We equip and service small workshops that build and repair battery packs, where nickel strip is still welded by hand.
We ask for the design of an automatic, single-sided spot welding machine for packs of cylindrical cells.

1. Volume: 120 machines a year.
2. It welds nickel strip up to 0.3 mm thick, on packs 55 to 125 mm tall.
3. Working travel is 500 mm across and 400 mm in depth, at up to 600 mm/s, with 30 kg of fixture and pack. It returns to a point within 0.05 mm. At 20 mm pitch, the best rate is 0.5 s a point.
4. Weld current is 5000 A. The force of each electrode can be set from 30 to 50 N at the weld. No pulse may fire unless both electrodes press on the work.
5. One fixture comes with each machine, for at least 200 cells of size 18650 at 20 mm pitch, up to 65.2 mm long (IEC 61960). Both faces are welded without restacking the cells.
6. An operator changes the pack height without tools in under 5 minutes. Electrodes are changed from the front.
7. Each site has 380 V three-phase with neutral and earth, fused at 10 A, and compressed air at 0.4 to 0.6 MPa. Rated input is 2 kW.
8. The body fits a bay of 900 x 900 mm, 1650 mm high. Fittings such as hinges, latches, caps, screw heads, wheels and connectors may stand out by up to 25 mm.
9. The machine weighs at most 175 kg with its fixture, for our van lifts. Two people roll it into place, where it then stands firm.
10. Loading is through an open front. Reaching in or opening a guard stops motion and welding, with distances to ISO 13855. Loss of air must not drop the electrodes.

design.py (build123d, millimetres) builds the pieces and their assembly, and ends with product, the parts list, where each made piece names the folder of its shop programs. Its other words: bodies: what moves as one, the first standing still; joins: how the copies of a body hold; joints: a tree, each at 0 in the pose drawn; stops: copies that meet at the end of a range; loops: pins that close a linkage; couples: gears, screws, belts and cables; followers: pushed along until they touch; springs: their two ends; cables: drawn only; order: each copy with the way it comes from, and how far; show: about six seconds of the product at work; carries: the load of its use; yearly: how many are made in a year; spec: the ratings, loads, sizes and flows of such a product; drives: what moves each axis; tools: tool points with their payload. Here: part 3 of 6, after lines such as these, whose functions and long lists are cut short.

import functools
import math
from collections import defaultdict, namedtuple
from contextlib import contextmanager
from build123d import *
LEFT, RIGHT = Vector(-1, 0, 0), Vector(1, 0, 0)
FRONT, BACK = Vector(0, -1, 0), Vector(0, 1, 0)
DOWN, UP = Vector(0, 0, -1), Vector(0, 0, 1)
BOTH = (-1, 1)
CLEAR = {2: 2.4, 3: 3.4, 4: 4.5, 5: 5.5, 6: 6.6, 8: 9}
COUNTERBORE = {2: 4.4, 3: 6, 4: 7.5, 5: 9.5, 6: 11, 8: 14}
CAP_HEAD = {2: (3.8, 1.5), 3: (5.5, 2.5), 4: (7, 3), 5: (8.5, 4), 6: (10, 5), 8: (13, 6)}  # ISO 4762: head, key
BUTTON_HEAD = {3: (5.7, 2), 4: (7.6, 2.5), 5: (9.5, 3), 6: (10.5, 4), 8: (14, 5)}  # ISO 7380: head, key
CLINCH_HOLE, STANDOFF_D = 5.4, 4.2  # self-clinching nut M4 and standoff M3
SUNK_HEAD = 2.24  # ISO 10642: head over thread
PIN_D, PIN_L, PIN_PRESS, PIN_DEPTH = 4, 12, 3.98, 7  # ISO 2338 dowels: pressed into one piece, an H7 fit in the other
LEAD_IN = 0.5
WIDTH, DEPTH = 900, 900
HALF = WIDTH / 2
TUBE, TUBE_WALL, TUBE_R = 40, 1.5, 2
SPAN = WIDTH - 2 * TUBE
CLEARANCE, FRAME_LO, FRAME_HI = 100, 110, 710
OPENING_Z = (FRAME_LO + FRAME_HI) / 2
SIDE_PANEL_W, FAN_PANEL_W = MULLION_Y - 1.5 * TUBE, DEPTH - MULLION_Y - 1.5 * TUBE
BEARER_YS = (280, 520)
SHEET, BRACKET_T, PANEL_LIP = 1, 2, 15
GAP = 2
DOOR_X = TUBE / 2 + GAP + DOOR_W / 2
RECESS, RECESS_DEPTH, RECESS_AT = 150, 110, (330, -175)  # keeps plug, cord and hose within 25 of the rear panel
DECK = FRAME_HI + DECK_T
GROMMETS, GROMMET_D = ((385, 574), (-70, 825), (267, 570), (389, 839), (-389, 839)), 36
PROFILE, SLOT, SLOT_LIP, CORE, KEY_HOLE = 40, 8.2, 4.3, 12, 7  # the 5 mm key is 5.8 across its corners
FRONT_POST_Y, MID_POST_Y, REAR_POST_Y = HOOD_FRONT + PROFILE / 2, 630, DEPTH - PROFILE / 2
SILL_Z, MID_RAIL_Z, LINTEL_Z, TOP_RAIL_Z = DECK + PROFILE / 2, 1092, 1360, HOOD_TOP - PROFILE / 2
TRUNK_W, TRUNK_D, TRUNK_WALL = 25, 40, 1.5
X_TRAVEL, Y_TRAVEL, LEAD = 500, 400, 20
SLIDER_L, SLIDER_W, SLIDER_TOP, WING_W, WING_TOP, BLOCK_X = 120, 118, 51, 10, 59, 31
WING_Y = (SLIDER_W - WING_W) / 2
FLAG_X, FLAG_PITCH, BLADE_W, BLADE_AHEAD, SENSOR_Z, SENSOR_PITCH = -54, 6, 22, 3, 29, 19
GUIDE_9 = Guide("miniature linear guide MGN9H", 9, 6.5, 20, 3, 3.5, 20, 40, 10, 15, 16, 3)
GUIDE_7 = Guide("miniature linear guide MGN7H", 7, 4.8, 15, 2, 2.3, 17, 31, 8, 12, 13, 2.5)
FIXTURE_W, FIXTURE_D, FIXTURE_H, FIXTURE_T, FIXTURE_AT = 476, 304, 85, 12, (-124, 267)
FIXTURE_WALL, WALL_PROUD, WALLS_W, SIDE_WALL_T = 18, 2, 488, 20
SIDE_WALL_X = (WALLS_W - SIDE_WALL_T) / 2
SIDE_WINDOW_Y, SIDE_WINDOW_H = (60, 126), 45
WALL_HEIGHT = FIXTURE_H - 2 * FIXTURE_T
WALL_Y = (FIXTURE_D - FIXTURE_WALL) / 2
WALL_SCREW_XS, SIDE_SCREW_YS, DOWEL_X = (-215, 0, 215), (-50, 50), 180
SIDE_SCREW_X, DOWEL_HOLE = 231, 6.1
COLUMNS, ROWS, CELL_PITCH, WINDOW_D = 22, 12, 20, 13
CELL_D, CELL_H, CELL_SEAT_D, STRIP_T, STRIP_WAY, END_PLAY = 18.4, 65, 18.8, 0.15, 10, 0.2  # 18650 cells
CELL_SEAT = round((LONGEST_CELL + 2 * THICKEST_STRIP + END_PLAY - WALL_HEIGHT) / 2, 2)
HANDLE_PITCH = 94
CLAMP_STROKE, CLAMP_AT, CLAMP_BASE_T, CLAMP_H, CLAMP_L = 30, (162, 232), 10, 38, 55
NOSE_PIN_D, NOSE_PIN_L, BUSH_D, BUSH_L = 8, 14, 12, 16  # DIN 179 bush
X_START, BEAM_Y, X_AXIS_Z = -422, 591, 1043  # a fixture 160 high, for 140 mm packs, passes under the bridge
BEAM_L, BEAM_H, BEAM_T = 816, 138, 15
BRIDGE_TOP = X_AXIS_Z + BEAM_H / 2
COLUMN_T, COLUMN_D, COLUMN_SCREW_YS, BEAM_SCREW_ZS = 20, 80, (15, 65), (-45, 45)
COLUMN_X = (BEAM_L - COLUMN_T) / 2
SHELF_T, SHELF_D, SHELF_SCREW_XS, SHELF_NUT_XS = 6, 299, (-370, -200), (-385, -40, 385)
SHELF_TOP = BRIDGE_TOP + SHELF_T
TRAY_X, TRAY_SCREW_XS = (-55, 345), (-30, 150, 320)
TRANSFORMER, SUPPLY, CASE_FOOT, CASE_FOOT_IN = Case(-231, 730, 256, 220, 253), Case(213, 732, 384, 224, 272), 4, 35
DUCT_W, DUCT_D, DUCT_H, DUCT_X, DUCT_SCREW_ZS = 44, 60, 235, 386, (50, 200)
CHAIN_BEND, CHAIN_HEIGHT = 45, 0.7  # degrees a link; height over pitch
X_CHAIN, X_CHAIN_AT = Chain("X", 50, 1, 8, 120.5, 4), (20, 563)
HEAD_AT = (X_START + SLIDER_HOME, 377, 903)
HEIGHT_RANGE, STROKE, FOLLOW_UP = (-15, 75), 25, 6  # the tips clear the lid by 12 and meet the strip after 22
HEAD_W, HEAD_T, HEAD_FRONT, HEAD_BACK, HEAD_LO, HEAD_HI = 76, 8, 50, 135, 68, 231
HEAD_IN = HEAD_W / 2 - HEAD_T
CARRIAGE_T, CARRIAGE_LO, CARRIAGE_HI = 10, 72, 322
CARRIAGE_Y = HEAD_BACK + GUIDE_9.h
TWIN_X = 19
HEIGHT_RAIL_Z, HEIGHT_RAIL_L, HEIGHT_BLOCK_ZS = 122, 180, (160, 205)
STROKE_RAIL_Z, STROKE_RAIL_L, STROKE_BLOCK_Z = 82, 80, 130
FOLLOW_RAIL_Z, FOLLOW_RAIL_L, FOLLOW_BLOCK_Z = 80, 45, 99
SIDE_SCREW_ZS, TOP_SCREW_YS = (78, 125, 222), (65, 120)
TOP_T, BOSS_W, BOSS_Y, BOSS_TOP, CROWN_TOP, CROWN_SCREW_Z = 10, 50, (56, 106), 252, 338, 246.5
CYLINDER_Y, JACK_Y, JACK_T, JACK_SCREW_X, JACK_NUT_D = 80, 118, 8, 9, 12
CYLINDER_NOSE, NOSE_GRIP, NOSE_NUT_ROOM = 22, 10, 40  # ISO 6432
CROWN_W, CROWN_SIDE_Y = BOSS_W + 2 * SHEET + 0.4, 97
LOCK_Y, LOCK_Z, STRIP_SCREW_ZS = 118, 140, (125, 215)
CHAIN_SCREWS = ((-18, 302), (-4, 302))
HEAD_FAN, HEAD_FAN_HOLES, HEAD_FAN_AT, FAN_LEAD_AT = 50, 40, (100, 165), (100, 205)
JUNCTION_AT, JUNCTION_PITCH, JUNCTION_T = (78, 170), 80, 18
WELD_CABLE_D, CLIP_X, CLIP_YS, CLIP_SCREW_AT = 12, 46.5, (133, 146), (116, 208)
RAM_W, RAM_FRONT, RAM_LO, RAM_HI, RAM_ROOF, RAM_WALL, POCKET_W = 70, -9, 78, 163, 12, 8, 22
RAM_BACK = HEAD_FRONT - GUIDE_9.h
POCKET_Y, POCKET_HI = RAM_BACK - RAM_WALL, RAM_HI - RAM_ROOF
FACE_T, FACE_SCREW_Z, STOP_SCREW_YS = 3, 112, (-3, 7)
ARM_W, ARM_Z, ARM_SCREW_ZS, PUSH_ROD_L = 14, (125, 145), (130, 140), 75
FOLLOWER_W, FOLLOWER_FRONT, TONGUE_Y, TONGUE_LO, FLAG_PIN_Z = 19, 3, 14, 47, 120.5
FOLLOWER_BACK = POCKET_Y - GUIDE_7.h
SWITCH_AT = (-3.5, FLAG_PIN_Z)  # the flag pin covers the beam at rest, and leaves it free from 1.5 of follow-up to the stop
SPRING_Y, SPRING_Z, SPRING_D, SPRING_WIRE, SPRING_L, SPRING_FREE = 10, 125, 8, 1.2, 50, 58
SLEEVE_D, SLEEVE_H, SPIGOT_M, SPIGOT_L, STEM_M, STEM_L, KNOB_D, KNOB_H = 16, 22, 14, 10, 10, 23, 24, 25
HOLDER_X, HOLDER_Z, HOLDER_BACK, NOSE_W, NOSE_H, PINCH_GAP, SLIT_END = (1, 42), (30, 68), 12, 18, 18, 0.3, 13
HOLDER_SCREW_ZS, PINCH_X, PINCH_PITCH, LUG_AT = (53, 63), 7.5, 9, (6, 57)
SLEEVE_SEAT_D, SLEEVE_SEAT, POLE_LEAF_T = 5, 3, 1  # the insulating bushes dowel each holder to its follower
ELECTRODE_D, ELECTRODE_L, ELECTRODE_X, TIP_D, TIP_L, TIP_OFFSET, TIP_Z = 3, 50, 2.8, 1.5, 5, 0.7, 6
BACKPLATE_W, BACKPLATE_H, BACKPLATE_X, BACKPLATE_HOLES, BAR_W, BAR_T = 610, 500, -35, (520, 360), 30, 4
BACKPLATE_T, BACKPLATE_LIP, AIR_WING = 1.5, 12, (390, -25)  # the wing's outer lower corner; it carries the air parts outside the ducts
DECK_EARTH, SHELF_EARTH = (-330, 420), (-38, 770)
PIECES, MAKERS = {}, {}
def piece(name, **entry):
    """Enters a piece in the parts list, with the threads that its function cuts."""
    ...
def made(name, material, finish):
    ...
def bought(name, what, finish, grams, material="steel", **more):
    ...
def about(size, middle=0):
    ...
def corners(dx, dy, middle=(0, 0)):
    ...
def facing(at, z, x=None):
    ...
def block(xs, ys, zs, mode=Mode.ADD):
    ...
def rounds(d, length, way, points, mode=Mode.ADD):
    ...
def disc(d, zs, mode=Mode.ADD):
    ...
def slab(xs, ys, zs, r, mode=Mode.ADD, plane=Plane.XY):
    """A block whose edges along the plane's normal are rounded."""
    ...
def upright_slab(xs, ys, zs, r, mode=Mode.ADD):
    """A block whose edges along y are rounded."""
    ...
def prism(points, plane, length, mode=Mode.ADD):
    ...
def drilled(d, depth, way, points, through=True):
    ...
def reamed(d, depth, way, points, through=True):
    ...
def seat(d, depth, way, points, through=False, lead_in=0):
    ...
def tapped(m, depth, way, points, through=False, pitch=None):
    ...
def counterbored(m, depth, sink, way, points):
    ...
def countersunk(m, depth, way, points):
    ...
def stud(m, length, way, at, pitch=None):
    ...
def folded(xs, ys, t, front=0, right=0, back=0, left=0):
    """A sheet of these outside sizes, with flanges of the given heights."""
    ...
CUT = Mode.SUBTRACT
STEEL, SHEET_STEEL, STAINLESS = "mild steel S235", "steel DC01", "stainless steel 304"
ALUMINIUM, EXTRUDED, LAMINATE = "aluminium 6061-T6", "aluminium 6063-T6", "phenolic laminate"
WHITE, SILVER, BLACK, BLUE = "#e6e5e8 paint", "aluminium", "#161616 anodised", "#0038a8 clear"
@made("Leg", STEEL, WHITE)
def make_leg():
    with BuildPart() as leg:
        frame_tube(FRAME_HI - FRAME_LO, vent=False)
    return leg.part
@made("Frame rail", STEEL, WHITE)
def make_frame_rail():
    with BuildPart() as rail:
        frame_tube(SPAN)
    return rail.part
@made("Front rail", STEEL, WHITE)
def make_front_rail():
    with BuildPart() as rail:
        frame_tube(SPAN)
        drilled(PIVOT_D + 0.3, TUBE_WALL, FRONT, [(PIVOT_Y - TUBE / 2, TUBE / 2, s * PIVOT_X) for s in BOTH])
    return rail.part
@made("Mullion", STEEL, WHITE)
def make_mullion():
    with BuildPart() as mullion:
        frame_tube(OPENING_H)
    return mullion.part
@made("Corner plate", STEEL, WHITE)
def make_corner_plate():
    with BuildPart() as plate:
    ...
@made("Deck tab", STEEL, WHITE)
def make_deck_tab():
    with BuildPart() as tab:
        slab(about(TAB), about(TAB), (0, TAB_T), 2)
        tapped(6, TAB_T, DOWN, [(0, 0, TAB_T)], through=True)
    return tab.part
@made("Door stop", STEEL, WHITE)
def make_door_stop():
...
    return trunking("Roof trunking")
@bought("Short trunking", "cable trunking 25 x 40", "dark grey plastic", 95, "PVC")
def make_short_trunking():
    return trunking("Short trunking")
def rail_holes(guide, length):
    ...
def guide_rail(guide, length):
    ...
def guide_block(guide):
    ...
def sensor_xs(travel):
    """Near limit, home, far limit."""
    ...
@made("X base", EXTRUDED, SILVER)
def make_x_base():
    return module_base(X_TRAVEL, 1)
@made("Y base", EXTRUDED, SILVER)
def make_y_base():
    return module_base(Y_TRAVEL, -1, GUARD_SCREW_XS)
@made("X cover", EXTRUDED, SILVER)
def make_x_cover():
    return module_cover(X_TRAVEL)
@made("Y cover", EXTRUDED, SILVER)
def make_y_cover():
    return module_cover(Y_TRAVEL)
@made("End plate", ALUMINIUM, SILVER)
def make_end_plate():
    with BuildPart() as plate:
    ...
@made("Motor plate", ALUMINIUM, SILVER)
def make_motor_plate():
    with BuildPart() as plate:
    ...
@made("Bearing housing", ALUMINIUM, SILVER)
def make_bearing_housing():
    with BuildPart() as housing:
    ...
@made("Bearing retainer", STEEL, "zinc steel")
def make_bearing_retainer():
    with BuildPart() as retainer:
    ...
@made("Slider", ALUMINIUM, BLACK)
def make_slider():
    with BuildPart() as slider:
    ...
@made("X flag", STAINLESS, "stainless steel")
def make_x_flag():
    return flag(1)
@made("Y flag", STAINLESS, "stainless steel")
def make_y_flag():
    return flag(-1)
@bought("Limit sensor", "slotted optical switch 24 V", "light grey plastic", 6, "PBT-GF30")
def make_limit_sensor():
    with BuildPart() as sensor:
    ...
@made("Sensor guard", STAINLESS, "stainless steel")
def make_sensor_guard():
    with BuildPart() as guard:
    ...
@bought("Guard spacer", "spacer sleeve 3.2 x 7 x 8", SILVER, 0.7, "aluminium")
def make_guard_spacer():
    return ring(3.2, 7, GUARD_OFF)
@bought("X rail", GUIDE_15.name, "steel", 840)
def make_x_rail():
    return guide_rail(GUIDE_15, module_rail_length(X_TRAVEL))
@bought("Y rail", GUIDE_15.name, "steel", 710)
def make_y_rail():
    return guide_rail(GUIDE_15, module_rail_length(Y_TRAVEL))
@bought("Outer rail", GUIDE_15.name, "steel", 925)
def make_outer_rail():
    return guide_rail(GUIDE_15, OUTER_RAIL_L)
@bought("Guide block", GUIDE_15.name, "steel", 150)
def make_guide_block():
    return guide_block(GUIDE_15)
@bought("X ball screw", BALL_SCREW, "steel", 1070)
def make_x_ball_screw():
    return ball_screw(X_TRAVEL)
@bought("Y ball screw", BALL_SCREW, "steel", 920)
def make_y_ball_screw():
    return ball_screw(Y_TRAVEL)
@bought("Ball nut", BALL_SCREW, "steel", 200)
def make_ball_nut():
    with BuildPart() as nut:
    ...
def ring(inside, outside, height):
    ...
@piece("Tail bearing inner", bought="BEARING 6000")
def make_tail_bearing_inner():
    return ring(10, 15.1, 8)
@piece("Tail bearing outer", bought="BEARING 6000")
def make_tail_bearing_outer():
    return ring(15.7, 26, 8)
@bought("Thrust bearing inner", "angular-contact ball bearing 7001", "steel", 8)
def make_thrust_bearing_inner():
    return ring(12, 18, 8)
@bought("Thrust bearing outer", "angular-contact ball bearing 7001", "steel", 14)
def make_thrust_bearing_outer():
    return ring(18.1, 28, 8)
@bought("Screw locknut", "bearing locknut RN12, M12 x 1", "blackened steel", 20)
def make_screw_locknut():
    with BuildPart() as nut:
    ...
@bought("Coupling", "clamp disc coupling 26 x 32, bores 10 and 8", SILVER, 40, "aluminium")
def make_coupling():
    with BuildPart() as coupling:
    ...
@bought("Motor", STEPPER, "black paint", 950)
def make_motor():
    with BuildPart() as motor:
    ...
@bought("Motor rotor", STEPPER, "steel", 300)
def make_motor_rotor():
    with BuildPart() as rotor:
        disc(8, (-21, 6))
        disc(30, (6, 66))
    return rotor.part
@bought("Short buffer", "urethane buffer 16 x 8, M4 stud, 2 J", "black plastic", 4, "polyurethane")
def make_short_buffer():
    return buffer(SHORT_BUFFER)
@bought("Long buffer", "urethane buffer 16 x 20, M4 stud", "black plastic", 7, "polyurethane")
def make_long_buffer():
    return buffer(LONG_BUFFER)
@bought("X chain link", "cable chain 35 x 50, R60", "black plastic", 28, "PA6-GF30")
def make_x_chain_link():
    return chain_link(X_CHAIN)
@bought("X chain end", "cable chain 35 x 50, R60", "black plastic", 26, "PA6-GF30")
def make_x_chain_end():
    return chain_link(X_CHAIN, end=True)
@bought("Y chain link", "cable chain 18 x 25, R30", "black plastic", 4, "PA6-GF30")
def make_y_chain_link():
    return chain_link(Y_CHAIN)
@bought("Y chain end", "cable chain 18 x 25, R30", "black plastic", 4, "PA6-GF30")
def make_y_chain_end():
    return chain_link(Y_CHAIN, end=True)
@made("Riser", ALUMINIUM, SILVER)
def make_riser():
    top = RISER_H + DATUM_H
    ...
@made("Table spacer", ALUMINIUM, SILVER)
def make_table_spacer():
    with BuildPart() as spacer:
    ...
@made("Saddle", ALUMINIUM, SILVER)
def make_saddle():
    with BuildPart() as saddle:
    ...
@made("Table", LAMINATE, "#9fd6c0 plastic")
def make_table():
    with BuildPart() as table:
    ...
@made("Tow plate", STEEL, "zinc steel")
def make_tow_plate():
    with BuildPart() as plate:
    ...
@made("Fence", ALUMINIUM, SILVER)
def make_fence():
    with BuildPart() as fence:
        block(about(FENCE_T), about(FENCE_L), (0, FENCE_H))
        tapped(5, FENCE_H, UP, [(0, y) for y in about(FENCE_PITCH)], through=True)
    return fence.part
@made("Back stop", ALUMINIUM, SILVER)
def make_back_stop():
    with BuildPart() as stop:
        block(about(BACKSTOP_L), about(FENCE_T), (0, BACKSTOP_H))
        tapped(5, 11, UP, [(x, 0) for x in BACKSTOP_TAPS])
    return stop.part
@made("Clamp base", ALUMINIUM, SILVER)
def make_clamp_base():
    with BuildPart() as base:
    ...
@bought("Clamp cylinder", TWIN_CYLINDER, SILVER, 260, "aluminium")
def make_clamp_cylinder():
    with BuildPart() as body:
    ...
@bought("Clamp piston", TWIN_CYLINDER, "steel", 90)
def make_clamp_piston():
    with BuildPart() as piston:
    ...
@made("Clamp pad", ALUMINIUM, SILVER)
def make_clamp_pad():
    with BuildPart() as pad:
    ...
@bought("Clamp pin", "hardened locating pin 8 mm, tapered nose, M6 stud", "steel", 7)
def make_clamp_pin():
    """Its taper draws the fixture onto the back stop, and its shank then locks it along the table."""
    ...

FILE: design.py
def cell_places(columns=COLUMNS, rows=ROWS):
    """From the rear left corner."""
    return [(CELL_PITCH * (i - (COLUMNS - 1) / 2), CELL_PITCH * ((ROWS - 1) / 2 - j)) for j in range(rows) for i in range(columns)]


LID_SCREWS = [(x, s * WALL_Y) for x in WALL_SCREW_XS for s in BOTH]
SIDE_WALL_SCREWS = [(s * SIDE_SCREW_X, y) for s in BOTH for y in SIDE_SCREW_YS]
DOWELS = [(s * DOWEL_X, s * WALL_Y) for s in BOTH]


def perforated(d):
    """The plates' outline with a hole at every cell."""
    with BuildSketch(mode=Mode.PRIVATE) as outline:
        RectangleRounded(FIXTURE_W, FIXTURE_D, 3)
    return Face(outline.wire(), [Wire.make_circle(d / 2, Plane(origin=p)) for p in cell_places()])


FIXTURE_FLOOR = FIXTURE_T - CELL_SEAT


def fixture_plate(screw_places, dowel_places=()):
    """The cells' side is up. Grooves for the strips run both ways between the cells' seats, and leave a post between each four."""
    field = (COLUMNS - 1) * CELL_PITCH, (ROWS - 1) * CELL_PITCH
    with BuildPart() as post:
        block(*[about(CELL_PITCH - STRIP_WAY)] * 2, (FIXTURE_FLOOR, FIXTURE_T))
        rounds(CELL_SEAT_D, FIXTURE_T, UP, corners(CELL_PITCH, CELL_PITCH), CUT)
    with BuildPart() as rim:
        slab(about(FIXTURE_W), about(FIXTURE_D), (FIXTURE_FLOOR, FIXTURE_T), 3)
        block(*(about(size + STRIP_WAY) for size in field), (0, FIXTURE_T), CUT)
        rounds(CELL_SEAT_D, FIXTURE_T, UP, [(x, y) for x, y in cell_places() if 2 * abs(x) == field[0] or 2 * abs(y) == field[1]], CUT)
        rounds(CLEAR[4], FIXTURE_T, UP, screw_places, CUT)
        for place in dowel_places:
            rounds(DOWEL_HOLE, FIXTURE_T, UP, [place], CUT)
    with BuildPart() as floor:
        extrude(perforated(WINDOW_D), FIXTURE_FLOOR, dir=UP)
        countersunk(4, FIXTURE_T, UP, screw_places)
        for x, y in dowel_places:
            drilled(DOWEL_HOLE, FIXTURE_T, DOWN, [(x, y, FIXTURE_T)])
    return floor.part + [rim.part, *(place * post.part for place in GridLocations(CELL_PITCH, CELL_PITCH, COLUMNS - 1, ROWS - 1))]


@made("Fixture base", LAMINATE, "#8c3510 plastic")
def make_fixture_base():
    return fixture_plate(LID_SCREWS + SIDE_WALL_SCREWS)


@made("Fixture lid", LAMINATE, "#a8481c plastic")
def make_fixture_lid():
    return fixture_plate(LID_SCREWS, [(x, -y) for x, y in DOWELS])


def long_wall(proud=0):
    block(about(WALLS_W), (-FIXTURE_WALL / 2 - proud, FIXTURE_WALL / 2), (0, WALL_HEIGHT))
    tapped(4, 15, UP, [(x, 0, 0) for x in WALL_SCREW_XS])
    tapped(8, 10, DOWN, [(x, 0, WALL_HEIGHT) for x in WALL_SCREW_XS])  # for the inserts
    drilled(DOWEL_HOLE, 11, DOWN, [(-DOWEL_X, 0, WALL_HEIGHT)], through=False)


@bought("Lid insert", "key-locking threaded insert M4, M8 outside", "stainless steel", 2.3)
def make_lid_insert():  # the lid comes off for every pack
    with BuildPart() as insert:
        stud(8, 8, DOWN, (0, 0, 0))
        tapped(4, 8, DOWN, [(0, 0, 0)], through=True)
    return insert.part


@made("Fixture front", LAMINATE, "#c96f08 plastic")
def make_fixture_front():
    with BuildPart() as wall:
        long_wall(WALL_PROUD)
        tapped(5, FIXTURE_WALL + WALL_PROUD, BACK, [(x, -FIXTURE_WALL / 2 - WALL_PROUD, WALL_HEIGHT / 2) for x in about(HANDLE_PITCH)], through=True)
    return wall.part


@made("Fixture rear", LAMINATE, "#c96f08 plastic")
def make_fixture_rear():
    with BuildPart() as wall:
        long_wall()
    return wall.part


BUSH_Y = CLAMP_AT[1] - FIXTURE_AT[1]


@made("Fixture side", LAMINATE, "#8c3510 plastic")
def make_fixture_side():
    """+x is outward. It is tapped above and below, so that it serves on either side."""
    with BuildPart() as wall:
        block(about(SIDE_WALL_T), about(2 * WALL_Y - FIXTURE_WALL - 0.4), about(WALL_HEIGHT))
        for s in BOTH:
            slab([s * y for y in SIDE_WINDOW_Y], about(SIDE_WINDOW_H), about(SIDE_WALL_T), 5.5, CUT, Plane.YZ)
            tapped(4, 15, DOWN * s, [(SIDE_SCREW_X - SIDE_WALL_X, y, s * WALL_HEIGHT / 2) for y in SIDE_SCREW_YS])
        reamed(BUSH_D, SIDE_WALL_T, LEFT, [(SIDE_WALL_T / 2, BUSH_Y, 0)])
    return wall.part


@bought("Fixture bush", "hardened drill bush DIN 179 A 8 x 16", "steel", 8)
def make_fixture_bush():
    with BuildPart() as bush:
        disc(BUSH_D + 0.02, (-BUSH_L, 0))
        disc(NOSE_PIN_D + 0.02, (-BUSH_L, 0), CUT)
        chamfer(bush.edges().filter_by(GeomType.CIRCLE), LEAD_IN)
    return bush.part


@bought("Fixture handle", "bridge handle, 94 mm centres", "black plastic", 30, "PA6-GF30")
def make_fixture_handle():
    half = [(55, 0), (55, 10), (47, 34)]
    with BuildPart() as handle:
        prism(half + [(-x, z) for x, z in reversed(half)], Plane.XZ.offset(-10), 20)
        upright_slab(about(76), about(20), (-10, 25), 6, CUT)
        counterbored(5, 34, 26, DOWN, [(x, 0, 34) for x in about(HANDLE_PITCH)])
    return handle.part


PACK_COLUMNS, PACK_ROWS = 13, 3


@bought("Cell pack", "39 cells 18650 under nickel strips, the work", "#3f9d5a plastic", 1790, "steel")
def make_cell_pack():
    (x0, y0), (x1, y1) = cell_places()[0], cell_places(PACK_COLUMNS, PACK_ROWS)[-1]
    with BuildPart() as pack:
        rounds(CELL_D, CELL_H, UP, cell_places(PACK_COLUMNS, PACK_ROWS))
        block((x0, x1), (y0, y1), about(10, CELL_H / 2))  # loose cells drawn as one
        for _, y in cell_places(1, PACK_ROWS):
            for z in (-STRIP_T, CELL_H):
                block((x0 - 6, x1 + 6), about(8, y), (z, z + STRIP_T))
    return pack.part


# ---------------------------------------------------------------- Bridge and weld supply

BEAM_SINK, BEAM_WINDOWS = 7, ((-365, -280), (-225, -70), (-15, 170), (225, 365))
BEAM_SCREWS = [(s * COLUMN_X, z) for s in BOTH for z in BEAM_SCREW_ZS]


@made("Column", ALUMINIUM, BLACK)
def make_column():
    with BuildPart() as column:
        block(about(COLUMN_T), (0, COLUMN_D), (0, BRIDGE_TOP - DECK))
        tapped(8, 20, UP, [(0, y, 0) for y in COLUMN_SCREW_YS])
        reamed(PIN_D, PIN_DEPTH, UP, [(0, COLUMN_D / 2, 0)], through=False)
        tapped(6, 15, BACK, [(0, 0, X_AXIS_Z - DECK + z) for z in BEAM_SCREW_ZS])
        tapped(4, 10, BACK, [(0, 0, z) for z in DUCT_SCREW_ZS])
    return column.part


@made("Beam", ALUMINIUM, BLACK)
def make_beam():
    with BuildPart() as beam:
        block(about(BEAM_L), (0, BEAM_T), about(BEAM_H))
        for xs in BEAM_WINDOWS:
            upright_slab(xs, (0, BEAM_T), about(56), 12, CUT)
        counterbored(6, BEAM_T, BEAM_SINK, BACK, [(x, 0, z) for x, z in BEAM_SCREWS])
        tapped(5, BEAM_T, BACK, [(X_START + x, 0, z) for x, z in module_feet(X_TRAVEL)], through=True)
        reamed(PIN_PRESS, BEAM_T, BACK, [(X_START + x, 0, z) for x, z in module_pins(X_TRAVEL)])
        tapped(5, 13, DOWN, [(x, BEAM_T / 2, BEAM_H / 2) for x in SHELF_SCREW_XS + TRAY_SCREW_XS])
    return beam.part


def case_feet(case):
    return corners(case.w - 2 * CASE_FOOT_IN, case.d - 2 * CASE_FOOT_IN, case[:2])


SHELF_WAY = (-45, 680)  # cable hole between the two cases


@made("Shelf", ALUMINIUM, SILVER)
def make_shelf():
    with BuildPart() as shelf:
        slab(about(BEAM_L), (0, SHELF_D), (0, SHELF_T), 3)
        rounds(GROMMET_D, SHELF_T, UP, [(SHELF_WAY[0], SHELF_WAY[1] - BEAM_Y)], CUT)
        slab((-HALF, GROMMETS[4][0] + TRUNK_W / 2 + GAP), about(TRUNK_D + 3 * GAP, GROMMETS[4][1] - BEAM_Y), (0, SHELF_T), 2, CUT)  # for the trunking
        tapped(4, SHELF_T, UP, [(SHELF_EARTH[0], SHELF_EARTH[1] - BEAM_Y)], through=True)
        for case in (TRANSFORMER, SUPPLY):  # air for the cases
            slab(about(case.w - 110, case.x), about(case.d - 80, case.y - BEAM_Y), (0, SHELF_T), 20, CUT)
            drilled(6, SHELF_T, UP, [(x, y - BEAM_Y) for x, y in case_feet(case)])
        drilled(6, SHELF_T, UP, [(x, BEAM_T / 2) for x in SHELF_SCREW_XS + TRAY_SCREW_XS] + [(x, REAR_POST_Y - BEAM_Y) for x in SHELF_NUT_XS])
    return shelf.part


TRAY_NUTS = [(X_CHAIN_AT[0] - x, y) for x, y in chain_holes(X_CHAIN)]


@made("Chain tray", SHEET_STEEL, WHITE)
def make_chain_tray():
    with BuildPart() as chain_tray:
        folded(TRAY_X, (-30, BEAM_Y + BEAM_T - X_CHAIN_AT[1] + 2), BRACKET_T, front=11)
        drilled(6, BRACKET_T, UP, [(x, BEAM_Y + BEAM_T / 2 - X_CHAIN_AT[1]) for x in TRAY_SCREW_XS])
        drilled(CLINCH_HOLE, BRACKET_T, UP, TRAY_NUTS)
        drilled(7, BRACKET_T, UP, [(x, BEAM_Y - SENSOR_Z - X_CHAIN_AT[1]) for x in about(SENSOR_PITCH, X_START + sensor_xs(X_TRAVEL)[-1])])  # to the far sensor's screws
    return chain_tray.part


@bought("Cable duct", "slotted wiring duct 44 x 60", "light grey plastic", 110, "PVC")
def make_cable_duct():
    with BuildPart() as duct:
        block(about(DUCT_W), (-DUCT_D, 0), (5, 5 + DUCT_H))
        block(about(DUCT_W - 4), (2 - DUCT_D, -2), (5, 5 + DUCT_H), CUT)
        with Locations(*((-6, -DUCT_D, z) for z in range(15, DUCT_H, 12))):
            Box(14, 6, 5, mode=CUT)
        rounds(9, 2, BACK, [(COLUMN_X - DUCT_X, -DUCT_D, z) for z in DUCT_SCREW_ZS], CUT)
        drilled(CLEAR[4], 2, FRONT, [(COLUMN_X - DUCT_X, 0, z) for z in DUCT_SCREW_ZS])
    return duct.part


def vented_case(case, vent_x, rows):
    """A sheet case on four feet, with three staggered columns of slots toward the front."""
    slab(about(case.d), (CASE_FOOT, CASE_FOOT + case.h), about(case.w), 5, plane=Plane.YZ)
    rounds(24, CASE_FOOT, UP, case_feet(case._replace(x=0, y=0)))
    tapped(5, 12, UP, case_feet(case._replace(x=0, y=0)))
    with Locations(*((vent_x + 22 * k, -case.d / 2, 46 + 10 * row + 5 * (k == 0)) for k in (-1, 0, 1) for row in range(rows))):
        Box(19, 12, 4, mode=CUT)
    rounds(7, 2, FRONT, [(x, -case.d / 2, z) for x in about(case.w - 24) for z in (36, case.h - 30)] + [(0, -case.d / 2, 15)])


SUPPLY_SOCKET_YS = (-52, 0, 58)
OUTLET = facing((TRANSFORMER.w / 2, -85, 210), FRONT + UP, RIGHT)  # the weld cables leave their clip along its z
TERMINAL_H, TERMINAL_YS, TERMINAL_Z = 14, (-20, 20), -110  # from the outlet
OUTLET_CLIP = OUTLET * Pos(-HEAD_W / 2, -sum(CLIP_YS) / 2, -CLIP_SCREW_AT[1])


@bought("Weld transformer", "weld transformer and rectifier 5000 A DC, fan cooled", "#6d7f88 paint", 13000)
def make_weld_transformer():
    terminals = [(OUTLET * Pos(TERMINAL_H, y, TERMINAL_Z)).position for y in TERMINAL_YS]
    with BuildPart() as case:
        vented_case(TRANSFORMER, 54, 16)
        rounds(20, TERMINAL_H, LEFT, terminals)
        tapped(8, 14, LEFT, terminals)
        tapped(4, 9, LEFT, [(OUTLET_CLIP * Pos(HEAD_W / 2, *CLIP_SCREW_AT)).position])
        rounds(22, 12, RIGHT, [(TRANSFORMER.w / 2, 60, 80)])  # primary socket
    return case.part


@bought("Weld supply", "inverter weld supply 380 V 2 kW for 5000 A, fan cooled", "#5d6f7c paint", 9000)
def make_weld_supply():
    with BuildPart() as case:
        vented_case(SUPPLY, 122, 13)
        block(about(3, SUPPLY.w / 2), about(130), (180, 240), CUT)  # display
        rounds(12, 2, RIGHT, [(SUPPLY.w / 2, y, z) for y in (-45, -15, 15, 45) for z in (110, 140)])
        rounds(22, 12, LEFT, [(-SUPPLY.w / 2, y, 80) for y in SUPPLY_SOCKET_YS])  # mains, control and output sockets
    return case.part


# ---------------------------------------------------------------- Head

def twin(offsets=(0,)):
    return [s * TWIN_X + x for s in BOTH for x in offsets]


def twin_rail_holes(guide, length, y, z0):
    return [(x, y, z0 + z) for x in twin() for z in rail_holes(guide, length)]


def twin_block_holes(guide, y, middles):
    return [(x, y, z) for x in twin(about(guide.across)) for middle in middles for z in about(guide.along, middle)]


M3_SINK, BLOCK_SINK, CARRIAGE_SINK = 3.5, 4.7, 5.5
CARRIAGE_MID = CARRIAGE_Y + CARRIAGE_T / 2
CARRIAGE_SCREWS = corners(2 * BLOCK_X, 2 * WING_Y, (0, X_AXIS_Z - HEAD_AT[2]))
SIDE_SCREWS = [(y, z) for y in (HEAD_FRONT + HEAD_T / 2, HEAD_BACK - HEAD_T / 2) for z in SIDE_SCREW_ZS]
TOP_SCREWS = [(s * (HEAD_IN + HEAD_T / 2), y) for s in BOTH for y in TOP_SCREW_YS]


@made("Carriage plate", ALUMINIUM, BLACK)
def make_carriage_plate():
    with BuildPart() as plate:
        upright_slab(about(HEAD_W), about(CARRIAGE_T, CARRIAGE_MID), (CARRIAGE_LO, CARRIAGE_HI), 2)
        for s in BOTH:
            upright_slab((s * BOSS_W / 2, s * HEAD_W), about(CARRIAGE_T, CARRIAGE_MID), (HEAD_HI + TOP_T, CARRIAGE_HI + 20), 6, CUT)
        counterbored(5, CARRIAGE_T, CARRIAGE_SINK, BACK, [(x, CARRIAGE_Y, z) for x, z in CARRIAGE_SCREWS])
        tapped(3, CARRIAGE_T, BACK, twin_rail_holes(GUIDE_9, HEIGHT_RAIL_L, CARRIAGE_Y, HEIGHT_RAIL_Z), through=True)
        tapped(4, CARRIAGE_T, BACK, [(x, CARRIAGE_Y, z) for x, z in CHAIN_SCREWS], through=True)
        tapped(4, 10, DOWN, [(s * JACK_SCREW_X, CARRIAGE_MID, CARRIAGE_HI) for s in BOTH])
        tapped(4, 8, RIGHT, [(-HEAD_W / 2, CARRIAGE_MID, z) for z in STRIP_SCREW_ZS])
    return plate.part


CHAIN_TOP = SHELF_TOP + BRACKET_T + X_CHAIN.rise + CHAIN_HEIGHT * X_CHAIN.pitch - HEAD_AT[2]
CHAIN_END_X = X_CHAIN_AT[0] + (X_CHAIN.lower - X_CHAIN.upper - 0.5) * X_CHAIN.pitch - HEAD_AT[0]
CHAIN_REACH = X_CHAIN_AT[1] - HEAD_AT[1] - CARRIAGE_Y - CARRIAGE_T
BRACKET_NUTS = [(CHAIN_END_X, -BRACKET_T, CHAIN_REACH + across) for _, across in chain_holes(X_CHAIN)]


@made("Chain bracket", STEEL, "zinc steel")
def make_chain_bracket():
    """Its origin lies at the level of the chain's back, and y runs down."""
    with BuildPart() as bracket:
        folded((-54, 3), (-BRACKET_T, 79), BRACKET_T, front=CHAIN_REACH + 22)
        drilled(CLEAR[4], BRACKET_T, UP, [(x, CHAIN_TOP - z) for x, z in CHAIN_SCREWS])
        drilled(CLINCH_HOLE, BRACKET_T, BACK, BRACKET_NUTS)
    return bracket.part


@made("Jack bracket", ALUMINIUM, BLACK)
def make_jack_bracket():
    with BuildPart() as bracket:
        slab(about(30), (-10, CARRIAGE_Y + CARRIAGE_T - JACK_Y), (0, JACK_T), 3)
        drilled(8.2, JACK_T, DOWN, [(0, 0, JACK_T)])
        drilled(CLEAR[4], JACK_T, DOWN, [(s * JACK_SCREW_X, CARRIAGE_MID - JACK_Y, JACK_T) for s in BOTH])
    return bracket.part


def thumb_screw(m, length, d, height):
    with BuildPart() as screw:
        disc(d, (0, height))
        with PolarLocations(d / 2 + 0.4, 16):
            Cylinder(1, 2 * height, mode=CUT)
        stud(m, length, DOWN, (0, 0, 0))
    return screw.part


@bought("Height screw", "knurled adjusting screw M8 x 125", "blackened steel", 60)
def make_height_screw():
    return thumb_screw(8, 125, 20, 8)


@bought("Height collar", "threaded clamp collar M8", "blackened steel", 6)
def make_height_collar():
    with BuildPart() as collar:
        disc(16, (0, 5))
        tapped(8, 5, UP, [(0, 0, 0)], through=True)
    return collar.part


JACK_FLANGE = (16, 3)


@made("Height nut", "phosphor bronze", "bronze")
def make_height_nut():
    with BuildPart() as nut:
        disc(JACK_NUT_D + 0.04, (0, TOP_T))  # pressed in with retaining compound; the flange carries the head
        chamfer(nut.edges().group_by(Axis.Z)[-1], 0.5)
        disc(JACK_FLANGE[0], (-JACK_FLANGE[1], 0))
        tapped(8, TOP_T + JACK_FLANGE[1], DOWN, [(0, 0, TOP_T)], through=True)
    return nut.part


@bought("Lock screw", "knurled thumb screw M6 x 10", "blackened steel", 20)
def make_lock_screw():
    return thumb_screw(6, 10, 22, 8)


@made("Lock strip", STAINLESS, "stainless steel")
def make_lock_strip():
    low, high = HEIGHT_RANGE
    with BuildPart() as strip:
        slab((-11, CARRIAGE_Y + CARRIAGE_T - LOCK_Y), (low - 12, high + 12), (0, BRACKET_T), 3)
        with BuildSketch():
            with Locations((0, (low + high) / 2)):
                SlotOverall(high - low + 6, 6.4, rotation=90)  # its ends stop the slide
        extrude(amount=BRACKET_T, mode=CUT)
        drilled(CLEAR[4], BRACKET_T, UP, [(CARRIAGE_MID - LOCK_Y, z - LOCK_Z) for z in STRIP_SCREW_ZS])
    return strip.part


def housing_plate(y):
    block(about(2 * HEAD_IN), (y, y + HEAD_T), (HEAD_LO, HEAD_HI))
    for s in BOTH:
        tapped(3, 7, LEFT * s, [(s * HEAD_IN, y + HEAD_T / 2, z) for z in SIDE_SCREW_ZS])


@made("Head back", ALUMINIUM, BLACK)
def make_head_back():
    with BuildPart() as plate:
        housing_plate(HEAD_BACK - HEAD_T)
        counterbored(3, HEAD_T, BLOCK_SINK, BACK, twin_block_holes(GUIDE_9, HEAD_BACK - HEAD_T, HEIGHT_BLOCK_ZS))
    return plate.part


@made("Head front", ALUMINIUM, BLACK)
def make_head_front():
    with BuildPart() as plate:
        housing_plate(HEAD_FRONT)
        upright_slab(about(ARM_W + 3), (HEAD_FRONT, HEAD_FRONT + HEAD_T), (ARM_Z[0] - STROKE - 5, ARM_Z[1] + 5), 4.5, CUT)
        tapped(3, HEAD_T, BACK, twin_rail_holes(GUIDE_9, STROKE_RAIL_L, HEAD_FRONT, STROKE_RAIL_Z), through=True)
    return plate.part


def head_side(s):
    block((s * HEAD_IN, s * HEAD_W / 2), (HEAD_FRONT, HEAD_BACK), (HEAD_LO, HEAD_HI))
    counterbored(3, HEAD_T, M3_SINK, LEFT * s, [(s * HEAD_W / 2, y, z) for y, z in SIDE_SCREWS])
    tapped(4, 8, DOWN, [(x, y, HEAD_HI) for x, y in TOP_SCREWS if x * s > 0])


@made("Head left side", ALUMINIUM, BLACK)
def make_head_left_side():
    with BuildPart() as plate:
        head_side(-1)
        tapped(6, HEAD_T, RIGHT, [(-HEAD_W / 2, LOCK_Y, LOCK_Z)], through=True)
        tapped(3, HEAD_T, RIGHT, [(-HEAD_W / 2, JUNCTION_AT[0], z) for z in about(JUNCTION_PITCH, JUNCTION_AT[1])], through=True)
        countersunk(4, HEAD_T, RIGHT, [(-HEAD_W / 2, *FAN_LEAD_AT)])  # flared for the fan's lead
    return plate.part


@made("Head right side", ALUMINIUM, BLACK)
def make_head_right_side():
    with BuildPart() as plate:
        head_side(1)
        rounds(HEAD_FAN - 4, HEAD_T, LEFT, [(HEAD_W / 2, *HEAD_FAN_AT)], CUT)
        drilled(CLEAR[3], HEAD_T, LEFT, [(HEAD_W / 2, y, z) for y, z in corners(HEAD_FAN_HOLES, HEAD_FAN_HOLES, HEAD_FAN_AT)])
        tapped(4, HEAD_T, LEFT, [(HEAD_W / 2, *CLIP_SCREW_AT)], through=True)
    return plate.part


@bought("Weld cable clip", "lined P-clip for two 12 mm cables", "black paint", 12)
def make_weld_cable_clip():
    (y, z), middle, across = CLIP_SCREW_AT, sum(CLIP_YS) / 2, CLIP_YS[1] - CLIP_YS[0] + WELD_CABLE_D
    with BuildPart() as clip:
        slab(about(WELD_CABLE_D + 3, CLIP_X), about(across + 3, middle), about(14, z), 7.4)
        block((HEAD_W / 2, HEAD_W / 2 + 2), (y - 6, CLIP_YS[0]), about(14, z))
        slab(about(WELD_CABLE_D, CLIP_X), about(across, middle), about(14, z), 5.9, CUT)
        drilled(CLEAR[4], 2, RIGHT, [(HEAD_W / 2, y, z)])
    return clip.part


JUNCTION_PORTS = (-22, -7, 8, 23)


@bought("Head junction", "junction box 24 V, 4 x M8 sockets", "black plastic", 55, "PBT-GF30")
def make_head_junction():
    with BuildPart() as box:
        slab(about(JUNCTION_PITCH + 10), about(24), (0, JUNCTION_T), 3)
        rounds(8, 6, DOWN, [(x, 0, JUNCTION_T) for x in JUNCTION_PORTS], CUT)
        drilled(CLEAR[3], JUNCTION_T, UP, [(x, 0) for x in about(JUNCTION_PITCH)])
    return box.part


@bought("Head fan", "fan 50 x 10, 24 V 2 W", "black plastic", 20, "PBT-GF30")
def make_head_fan():
    return axial_fan(HEAD_FAN, 10, HEAD_FAN_HOLES, 3)


@bought("Head fan guard", "wire fan guard 50", "chrome", 8)
def make_head_fan_guard():
    return wire_guard(HEAD_FAN, HEAD_FAN_HOLES, 3, 4, 1.5)


@made("Head top", ALUMINIUM, BLACK)
def make_head_top():
    with BuildPart() as top:
        slab(about(HEAD_W), (HEAD_FRONT, HEAD_BACK), (HEAD_HI, HEAD_HI + TOP_T), 1)
        slab(about(BOSS_W), BOSS_Y, (HEAD_HI, BOSS_TOP), 2)
        seat(NOSE_NUT_ROOM, BOSS_TOP - NOSE_GRIP - HEAD_HI, UP, [(0, CYLINDER_Y, HEAD_HI)])  # for the nose nut and its socket
        drilled(CYLINDER_NOSE + 0.5, NOSE_GRIP, DOWN, [(0, CYLINDER_Y, BOSS_TOP)])
        reamed(JACK_NUT_D, TOP_T, DOWN, [(0, JACK_Y, HEAD_HI + TOP_T)])
        drilled(CLEAR[4], TOP_T, DOWN, [(x, y, HEAD_HI + TOP_T) for x, y in TOP_SCREWS])
        tapped(3, 7, BACK, [(x, BOSS_Y[0], CROWN_SCREW_Z) for x in twin()])
        for s in BOTH:
            tapped(3, 7, LEFT * s, [(s * BOSS_W / 2, CROWN_SIDE_Y, CROWN_SCREW_Z)])
    return top.part


@made("Cylinder cover", SHEET_STEEL, "black paint")
def make_cylinder_cover():
    """Its origin lies between the front screws, and y runs down."""
    depth = BOSS_Y[1] - BOSS_Y[0] + SHEET
    with BuildPart() as cover:
        folded(about(CROWN_W), (CROWN_SCREW_Z - CROWN_TOP, 5), SHEET, front=depth - 6, left=depth, right=depth)
        drilled(CLEAR[3], SHEET, UP, [(x, 0) for x in twin()])
        for s in BOTH:
            drilled(CLEAR[3] + 0.4, SHEET, LEFT * s, [(s * CROWN_W / 2, 0, CROWN_SIDE_Y - BOSS_Y[0] + SHEET)])
    return cover.part


STROKE_CYLINDER = "short round air cylinder 20 x 25 with ISO 6432 nose, double acting, with throttles, a pilot check valve that holds it up, and reed switch"
CYLINDER_PORT_ZS, PORT_TURN = (8, 75), 38
PISTON_ZS = (20 + STROKE, 32 + STROKE)
REED_Z = sum(PISTON_ZS) / 2  # beside the raised piston's magnet


@bought("Stroke cylinder", STROKE_CYLINDER, SILVER, 130, "aluminium")
def make_stroke_cylinder():
    with BuildPart() as body:
        disc(27, (0, 16))
        disc(22, (16, 67))
        disc(27, (67, 83))
        stud(CYLINDER_NOSE, 20, DOWN, (0, 0, 0), 1.5)
        rounds(10, 12, BACK, [(0, 11, z) for z in CYLINDER_PORT_ZS])
        block((-17, -10.5), about(6), about(20, REED_Z))  # reed switch
        disc(8.06, (-20, 20), CUT)
        disc(20, (20, 32 + STROKE), CUT)
    return body.part


@bought("Nose nut", "cylinder nose nut M22 x 1.5", "zinc steel", 16)
def make_nose_nut():  # tightened with the ports turned toward their hoses
    return ring_nut(CYLINDER_NOSE, 1.5, 27, 8)


@bought("Stroke piston", STROKE_CYLINDER, "steel", 45)
def make_stroke_piston():
    with BuildPart() as piston:
        disc(19.94, PISTON_ZS)
        disc(8, (-24, 20 + STROKE))
        stud(8, 20, DOWN, (0, 0, -24))
    return piston.part


@made("Push rod", "stainless steel 303", "stainless steel")
def make_push_rod():
    with BuildPart() as rod:
        disc(ARM_W, (0, PUSH_ROD_L))
        chamfer(rod.edges().filter_by(GeomType.CIRCLE), 0.5)
        tapped(8, 15, DOWN, [(0, 0, PUSH_ROD_L)])
        tapped(6, 13, UP, [(0, 0, 0)])
    return rod.part


@made("Drive arm", ALUMINIUM, BLACK)
def make_drive_arm():
    with BuildPart() as arm:
        block(about(ARM_W), (RAM_BACK, CYLINDER_Y + 10), ARM_Z)
        drilled(CLEAR[6], ARM_Z[1] - ARM_Z[0], DOWN, [(0, CYLINDER_Y, ARM_Z[1])])
        tapped(4, 12, BACK, [(0, RAM_BACK, z) for z in ARM_SCREW_ZS])
    return arm.part


@bought("Height rail", GUIDE_9.name, "steel", 68)
def make_height_rail():
    return guide_rail(GUIDE_9, HEIGHT_RAIL_L)


@bought("Stroke rail", GUIDE_9.name, "steel", 30)
def make_stroke_rail():
    return guide_rail(GUIDE_9, STROKE_RAIL_L)


@bought("Head block", GUIDE_9.name, "steel", 26)
def make_head_block():
    return guide_block(GUIDE_9)


@bought("Follower rail", GUIDE_7.name, "steel", 10)
def make_follower_rail():
    return guide_rail(GUIDE_7, FOLLOW_RAIL_L)


@bought("Follower block", GUIDE_7.name, "steel", 15)
def make_follower_block():
    return guide_block(GUIDE_7)


ARM_GRIP, LEAD_Y, LEAD_FLOOR = 20, -3, 1


@made("Ram", ALUMINIUM, BLACK)
def make_ram():
    with BuildPart() as ram:
        upright_slab(about(RAM_W), (RAM_FRONT, RAM_BACK), (RAM_LO, RAM_HI), 1.5)
        for x in twin():  # a pocket for each follower
            upright_slab(about(POCKET_W, x), (RAM_FRONT, POCKET_Y), (RAM_LO - 10, POCKET_HI), 5.5, CUT)
        block(about(2 * TWIN_X), (RAM_FRONT, LEAD_FLOOR), about(10, ARM_SCREW_ZS[1]), CUT)  # way for the switches' leads
        drilled(5, RAM_HI - ARM_Z[1], DOWN, [(0, LEAD_Y, RAM_HI)])
        tapped(SPIGOT_M, RAM_ROOF + 0.5, DOWN, [(x, SPRING_Y, RAM_HI) for x in twin()], through=True, pitch=1)
        seat(COUNTERBORE[3], BLOCK_SINK, BACK, twin_block_holes(GUIDE_9, POCKET_Y, [STROKE_BLOCK_Z]))
        drilled(CLEAR[3], RAM_WALL - BLOCK_SINK, FRONT, twin_block_holes(GUIDE_9, RAM_BACK, [STROKE_BLOCK_Z]))
        tapped(2, RAM_WALL, FRONT, twin_rail_holes(GUIDE_7, FOLLOW_RAIL_L, RAM_BACK, FOLLOW_RAIL_Z), through=True)
        for y, z in zip((RAM_FRONT, LEAD_FLOOR), ARM_SCREW_ZS):
            counterbored(4, RAM_BACK - y, RAM_BACK - y - ARM_GRIP, BACK, [(0, y, z)])
        tapped(3, 8, BACK, [(0, RAM_FRONT, FACE_SCREW_Z)])
        tapped(3, 9, UP, [(0, y, RAM_LO) for y in STOP_SCREW_YS])
        for s in BOTH:
            drilled(CLEAR[3], RAM_W / 2 - TWIN_X - POCKET_W / 2, LEFT * s, [(s * RAM_W / 2, *SWITCH_AT)])
    return ram.part

@made("Ram face", ALUMINIUM, BLACK)
def make_ram_face():
    with BuildPart() as face:
        slab(about(RAM_W - 6), (RAM_LO - FACE_SCREW_Z, RAM_HI - FACE_SCREW_Z), (0, FACE_T), 2)
        drilled(CLEAR[3], FACE_T, UP, [(0, 0)])
    return face.part


@made("Follower stop", STAINLESS, "stainless steel")
def make_follower_stop():
    with BuildPart() as stop:
        slab(about(RAM_W - 6), (RAM_FRONT - FACE_T, TONGUE_Y - 1), (0, FACE_T), 2)
        drilled(CLEAR[3], FACE_T, DOWN, [(0, y, FACE_T) for y in STOP_SCREW_YS])
    return stop.part


FOLLOWER_GRIP = 5.8


@made("Follower", ALUMINIUM, SILVER)
def make_follower():
    top = POCKET_HI - FOLLOW_UP
    thick = FOLLOWER_BACK - FOLLOWER_FRONT
    with BuildPart() as follower:
        upright_slab(about(FOLLOWER_W), (FOLLOWER_FRONT, FOLLOWER_BACK), (TONGUE_LO, top), 4)
        block(about(FOLLOWER_W), (FOLLOWER_FRONT, TONGUE_Y), (TONGUE_LO, RAM_LO), CUT)
        seat(SPRING_D + 1, top - SPRING_Z, DOWN, [(0, SPRING_Y, top)])
        counterbored(2, thick, thick - FOLLOWER_GRIP, BACK, [(x, FOLLOWER_FRONT, z) for x, z in corners(GUIDE_7.across, GUIDE_7.along, (0, FOLLOW_BLOCK_Z))])
        reamed(2.98, thick, BACK, [(0, FOLLOWER_FRONT, FLAG_PIN_Z)])  # press fit
        seat(SLEEVE_SEAT_D, SLEEVE_SEAT, BACK, [(0, TONGUE_Y, z) for z in HOLDER_SCREW_ZS])
        tapped(3, FOLLOWER_BACK - TONGUE_Y - SLEEVE_SEAT, BACK, [(0, TONGUE_Y + SLEEVE_SEAT, z) for z in HOLDER_SCREW_ZS], through=True)
    return follower.part


@bought("Firing switch", "miniature slotted optical switch 24 V, NPN, on when its beam is free", "black plastic", 3, "PBT-GF30")
def make_firing_switch():
    with BuildPart() as switch:
        block((0, 18), about(10), about(7))
        block(about(4.5, POCKET_W / 2), (-2.5, 5), about(7), CUT)
        tapped(3, 6, RIGHT, [(0, 0, 0)])
    return switch.part


@made("Force spring", "spring steel", "steel")
def make_force_spring():
    return ring(SPRING_D - 2 * SPRING_WIRE, SPRING_D, SPRING_L)


RELIEF = 2


@made("Spring sleeve", ALUMINIUM, SILVER)
def make_spring_sleeve():
    with BuildPart() as sleeve:
        disc(SLEEVE_D, (0, SLEEVE_H))
        disc(SPIGOT_M - 1.5, (-RELIEF, 0))
        stud(SPIGOT_M, SPIGOT_L - RELIEF, DOWN, (0, 0, -RELIEF), 1)
        chamfer(sleeve.edges().group_by(Axis.Z)[0] + sleeve.edges().group_by(Axis.Z)[-1], 0.5)
        drilled(STEM_M - 1, SLEEVE_H + SPIGOT_L, DOWN, [(0, 0, SLEEVE_H)])
        tapped(STEM_M, 20, DOWN, [(0, 0, SLEEVE_H)], pitch=1)
    return sleeve.part


@made("Force knob", "stainless steel 303", "stainless steel")
def make_force_knob():
    with BuildPart() as knob:
        disc(KNOB_D, (0, KNOB_H))  # knurled
        disc(STEM_M - 1.5, (-RELIEF, 0))
        stud(STEM_M, STEM_L - RELIEF, DOWN, (0, 0, -RELIEF), 1)
        chamfer(knob.edges().group_by(Axis.Z)[0] + knob.edges().group_by(Axis.Z)[-1], 0.5)
    return knob.part


PINCH_Z, PINCH_T = HOLDER_Z[0] + NOSE_H / 2, 5


def electrode_holder(s):
    """The slit runs from the inner face past the electrode and both screws; the jaw springs from a root 5 wide beyond them."""
    (inner, outer), (low, high) = HOLDER_X, HOLDER_Z
    elbow, throat = (28, 46), (10, low + NOSE_H)
    outline = [(inner, low), (NOSE_W, low), elbow, (outer, elbow[1]), (outer, high), (throat[0], high), throat, (inner, throat[1])]
    with BuildPart() as holder:
        prism([(s * x, z) for x, z in outline], Plane.XZ.offset(-HOLDER_BACK), HOLDER_BACK - PINCH_GAP)
        fillet([holder.edges().filter_by(Axis.Y).sort_by_distance((s * x, 6, z))[0] for x, z in (elbow, throat)], 3.5)
        block((s * inner, s * NOSE_W), (-PINCH_T, PINCH_GAP), about(NOSE_H, PINCH_Z))
        reamed(ELECTRODE_D, NOSE_H, UP, [(s * ELECTRODE_X, 0, low)])
        block((s * inner, s * SLIT_END), about(2 * PINCH_GAP), about(NOSE_H, PINCH_Z), CUT)
        seat(CLEAR[3], PINCH_T, BACK, [(s * PINCH_X, -PINCH_T, z) for z in about(PINCH_PITCH, PINCH_Z)])
        tapped(3, HOLDER_BACK - PINCH_GAP, BACK, [(s * PINCH_X, PINCH_GAP, z) for z in about(PINCH_PITCH, PINCH_Z)], through=True)
        reamed(SLEEVE_SEAT_D, HOLDER_BACK - PINCH_GAP, BACK, [(s * TWIN_X, PINCH_GAP, z) for z in HOLDER_SCREW_ZS])
        tapped(8, 14, LEFT * s, [(s * outer, *LUG_AT)])
    return holder.part


@made("Left holder", "copper", "nickel")
def make_left_holder():
    return electrode_holder(-1)


@made("Right holder", "copper", "nickel")
def make_right_holder():
    return electrode_holder(1)


@bought("Electrode", "battery welding pin 3 mm with 1.5 mm offset tip, alumina-strengthened copper C15760", "copper", 3.3, "copper")
def make_electrode():
    with BuildPart() as electrode:
        disc(ELECTRODE_D, (TIP_L, ELECTRODE_L))
        rounds(TIP_D, TIP_L, UP, [(-TIP_OFFSET, 0, 0)])
    return electrode.part


@made("Insulator", LAMINATE, "#9fd6c0 plastic")
def make_insulator():
    low, high = HOLDER_SCREW_ZS
    with BuildPart() as plate:
        slab(about(FOLLOWER_W + 2), (-7, high - low + 5), (0, TONGUE_Y - HOLDER_BACK), 1)
        drilled(SLEEVE_SEAT_D + 0.1, TONGUE_Y - HOLDER_BACK, DOWN, [(0, z - low, TONGUE_Y - HOLDER_BACK) for z in HOLDER_SCREW_ZS])
    return plate.part


@made("Pole leaf", LAMINATE, "#9fd6c0 plastic")
def make_pole_leaf():  # between the holders, and proud of them all round
    with BuildPart() as leaf:
        slab((-PINCH_T - 2, HOLDER_BACK + 1), about(NOSE_H + 4, PINCH_Z), (0, POLE_LEAF_T), 1)
    return leaf.part


@bought("Insulating bush", "shoulder bush M3, 5 x 16, glass-filled PPS", "black plastic", 0.4, "PPS-GF40")
def make_insulating_bush():
    with BuildPart() as bush:
        disc(8, (0, 1.5))
        disc(SLEEVE_SEAT_D - 0.03, (-16, 0))
        chamfer(bush.edges().group_by(Axis.Z)[0], 0.3)
        disc(3.2, (-16, 1.5), CUT)
    return bush.part


LUG_T, LUG_REACH, BARREL_D = 2.5, 34, 13


@bought("Cable lug", "tubular cable lug 50 mm2, M8", "tin", 22, "copper")
def make_cable_lug():
    with BuildPart() as lug:
        slab((-8, 16), about(16), (0, LUG_T), 5)
        rounds(BARREL_D, LUG_REACH - 12, RIGHT, [(12, 0, BARREL_D / 2 + 0.5)])
        disc(8.4, (0, LUG_T), CUT)
    return lug.part


@bought("Lug washer", "conical spring washer DIN 6796 M8, drawn pressed flat", "blackened steel", 3)
def make_lug_washer():
    return ring(8.4, 18, 2)


# ---------------------------------------------------------------- Standard parts

CAP, BUTTON, SUNK = "Cap screw", "Button screw", "Countersunk screw"
NORMS = {CAP: "ISO4762", BUTTON: "ISO7380", SUNK: "ISO10642"}


def make_screw(kind, m, length):
    head, key = (CAP_HEAD if kind == CAP else BUTTON_HEAD)[m]
    r, lead = m / 2, min(0.12 * m, 0.6)
    with BuildPart() as screw:
        with BuildSketch(Plane.XZ):
            with BuildLine():
                shank = [(0, -length), (r - lead, -length), (r, lead - length)]
                if kind == CAP:
                    top = m
                    Polyline(*shank, (r, 0), (head / 2, 0), (head / 2, 0.9 * m), (0.45 * head, top), (0, top), close=True)
                elif kind == BUTTON:
                    top = 0.55 * m
                    Polyline((0.6 * key, top), (0, top), *shank, (r, 0), (head / 2, 0), (head / 2, 0.08 * m))
                    RadiusArc((0.6 * key, top), (head / 2, 0.08 * m), 0.6 * head)
                else:
                    top = 0
                    Polyline(*shank, (r, r - SUNK_HEAD * r), (SUNK_HEAD * r, 0), (0, 0), close=True)
            make_face()
        revolve()
        with BuildSketch(Plane.XY.offset(top)):
            RegularPolygon(key / 2, 6, major_radius=False)
        extrude(amount=-(0.55 if kind == CAP else 0.35) * m, mode=CUT)
    return screw.part


def hex_nut(m, across, height):
    with BuildPart() as nut:
        with BuildSketch():
            RegularPolygon(across / 2, 6, major_radius=False)
            Circle(m / 2, mode=CUT)
        extrude(amount=height)
    return nut.part


def dowel(d, length):
    with BuildPart() as pin:
        disc(d, (0, length))
        chamfer(pin.edges().filter_by(GeomType.CIRCLE), d / 10)
    return pin.part


def nylon_nut(m, across, height):
    with BuildPart() as nut:
        add(hex_nut(m, across, 0.8 * m))
        disc(0.93 * across, (0.8 * m, height))
        disc(m, (0, height), CUT)
    return nut.part


@piece("Lock nut M4", bought="ISO10511 M4")
def make_lock_nut_m4():
    return nylon_nut(4, 7, 5)


@piece("Lock nut M3", bought="ISO10511 M3")
def make_lock_nut_m3():
    return nylon_nut(3, 5.5, 4)


@piece("Clinch nut", bought="CLINCH M4")
def make_clinch_nut():
    with BuildPart() as nut:
        disc(CLINCH_HOLE, (-0.9, 0))
        disc(7.9, (0, 2))
        disc(4, (-0.9, 2), CUT)
    return nut.part


@piece("Foot nut", bought="ISO4032 M16")
def make_foot_nut():
    return hex_nut(16, 24, 14.8)


@piece("Knob locknut", bought="ISO4035 M10x1")
def make_knob_locknut():
    return hex_nut(10, 16, 5)


@piece("Rod locknut", bought="ISO4035 M8")
def make_rod_locknut():
    return hex_nut(8, 13, 4)


@piece("Flag pin", bought="ISO2338 3x16")
def make_flag_pin():
    return dowel(3, 16)


@piece("Dowel pin", bought="ISO2338 4x12")
def make_dowel_pin():
    return dowel(PIN_D, PIN_L)


@piece("Fixture dowel", bought="ISO2338 6x20")
def make_fixture_dowel():
    return dowel(6, 20)


# ---------------------------------------------------------------- Where each copy goes, in the order of assembly

PLACES, BODIES = defaultdict(list), defaultdict(list, frame=[])
ORDER, JOINS, JOINTS, STOPS, LOOPS, COUPLES, DRIVEN = [], [], [], [], [], [], []
HERE = Location()
frames, carriers, benches = [HERE], ["frame"], [ORDER]


def world(point, frame=None):
    return ((frame or frames[-1]) * Pos(Vector(point))).position


def heading(way, frame=None):
    return world(way, frame) - world((0, 0, 0), frame)


@contextmanager
def within(frame=HERE, body=None):
    frames.append(frames[-1] * frame)
    carriers.append(body or carriers[-1])
    yield
    frames.pop()
    carriers.pop()


def way_in(*moves):
    """The moves that lead from a place outward."""
    moves = [heading(move) for move in moves]
    return {"path": moves} if len(moves) > 1 else {"from": moves[0].normalized(), "travel": round(moves[0].length)} if moves else {}


@contextmanager
def built_aside(name, *moves):
    benches.append([])
    yield
    steps = benches.pop()
    benches[-1] += [{"group": name, "steps": steps}, {"put": ["@" + name], **way_in(*moves)}]


def new_copy(name, place, body=None):
    PLACES[name].append(frames[-1] * place)
    copy = f"{name}-{len(PLACES[name])}"
    BODIES[body or carriers[-1]].append(copy)
    return copy


def step(copies, *moves, **how):
    benches[-1].append({"put": copies, **way_in(*moves), **how})
    return copies


def put_all(maker, places, *moves):
    return step([new_copy(maker.name, place) for place in places], *moves)


def put(maker, place=HERE, *moves):
    return put_all(maker, [place], *moves)[0]


def put_unit(parts, *moves):
    return step([new_copy(maker.name, *rest) for maker, *rest in parts], *moves)


def turn_in(maker, place):
    """A hammer foot goes into its slot and is turned a quarter."""
    out = heading(UP, place)
    return step([new_copy(maker.name, place)], out * 30, turn={"at": world(place.position), "axis": heading(out), "angle": 90})[0]

def screws(kind, m, length, way, points, room=15, then=()):
    """Those of the modules, bridge and head that stay shut take medium threadlocker."""
    name = f"{kind} M{m}x{length}"
    PIECES[name] = {"bought": f"{NORMS[kind]} M{m}x{length}"}
    return step([new_copy(name, facing(p, -way)) for p in points], -way * (length + room), *then)


def join(how, copy, *others):
    JOINS.extend([copy, other, how] for other in others)


def joint(name, kind, moves, at, axis, on=None, **more):
    JOINTS.append({"name": name, "type": kind, "on": on or carriers[-1], "moves": moves, "at": world(at), "axis": heading(axis), **more})


def stop(name, at, *between):
    STOPS.append({"joint": name, "at": at, "between": between})


REAR_WALL = facing((0, DEPTH, OPENING_Z), FRONT, RIGHT)
INLET_WALL = REAR_WALL * Pos(Z=RECESS_DEPTH)
FAN_WALLS = [facing((s * HALF, DEPTH - TUBE - FAN_PANEL_W / 2, OPENING_Z), LEFT * s, BACK) for s in BOTH]
BAR_Y = BEARER_YS[1]  # within an arm's reach of the doors
BACKPLATE = facing((BACKPLATE_X, BAR_Y - BACKPLATE_T, OPENING_Z), FRONT, RIGHT)
DOOR_BACKS = {s: facing((s * DOOR_X, 0, OPENING_Z), BACK, RIGHT) for s in BOTH}
MAIN_EARTH = REAR_WALL * Pos(190, -150, SHEET) * Rot(Z=180)  # reached from the front, between mullion and backplate bar
FLOOR_EARTHS = {s: facing((s * 300, 110, FRAME_LO + TUBE + SHEET), UP, LEFT) for s in BOTH}
DOOR_EARTHS = {s: DOOR_BACKS[s] * Pos(s * 130, 170, SHEET) for s in BOTH}
HOOD_EARTHS = {"post": facing((SPAN / 2, REAR_POST_Y, 840), LEFT, DOWN), "rail": facing((330, REAR_POST_Y, MID_RAIL_Z - PROFILE / 2), DOWN, RIGHT)}
LUG_ENDS = {}
Loom = namedtuple("Loom", "tie places leads")  # the ties' places lead away from the backplate
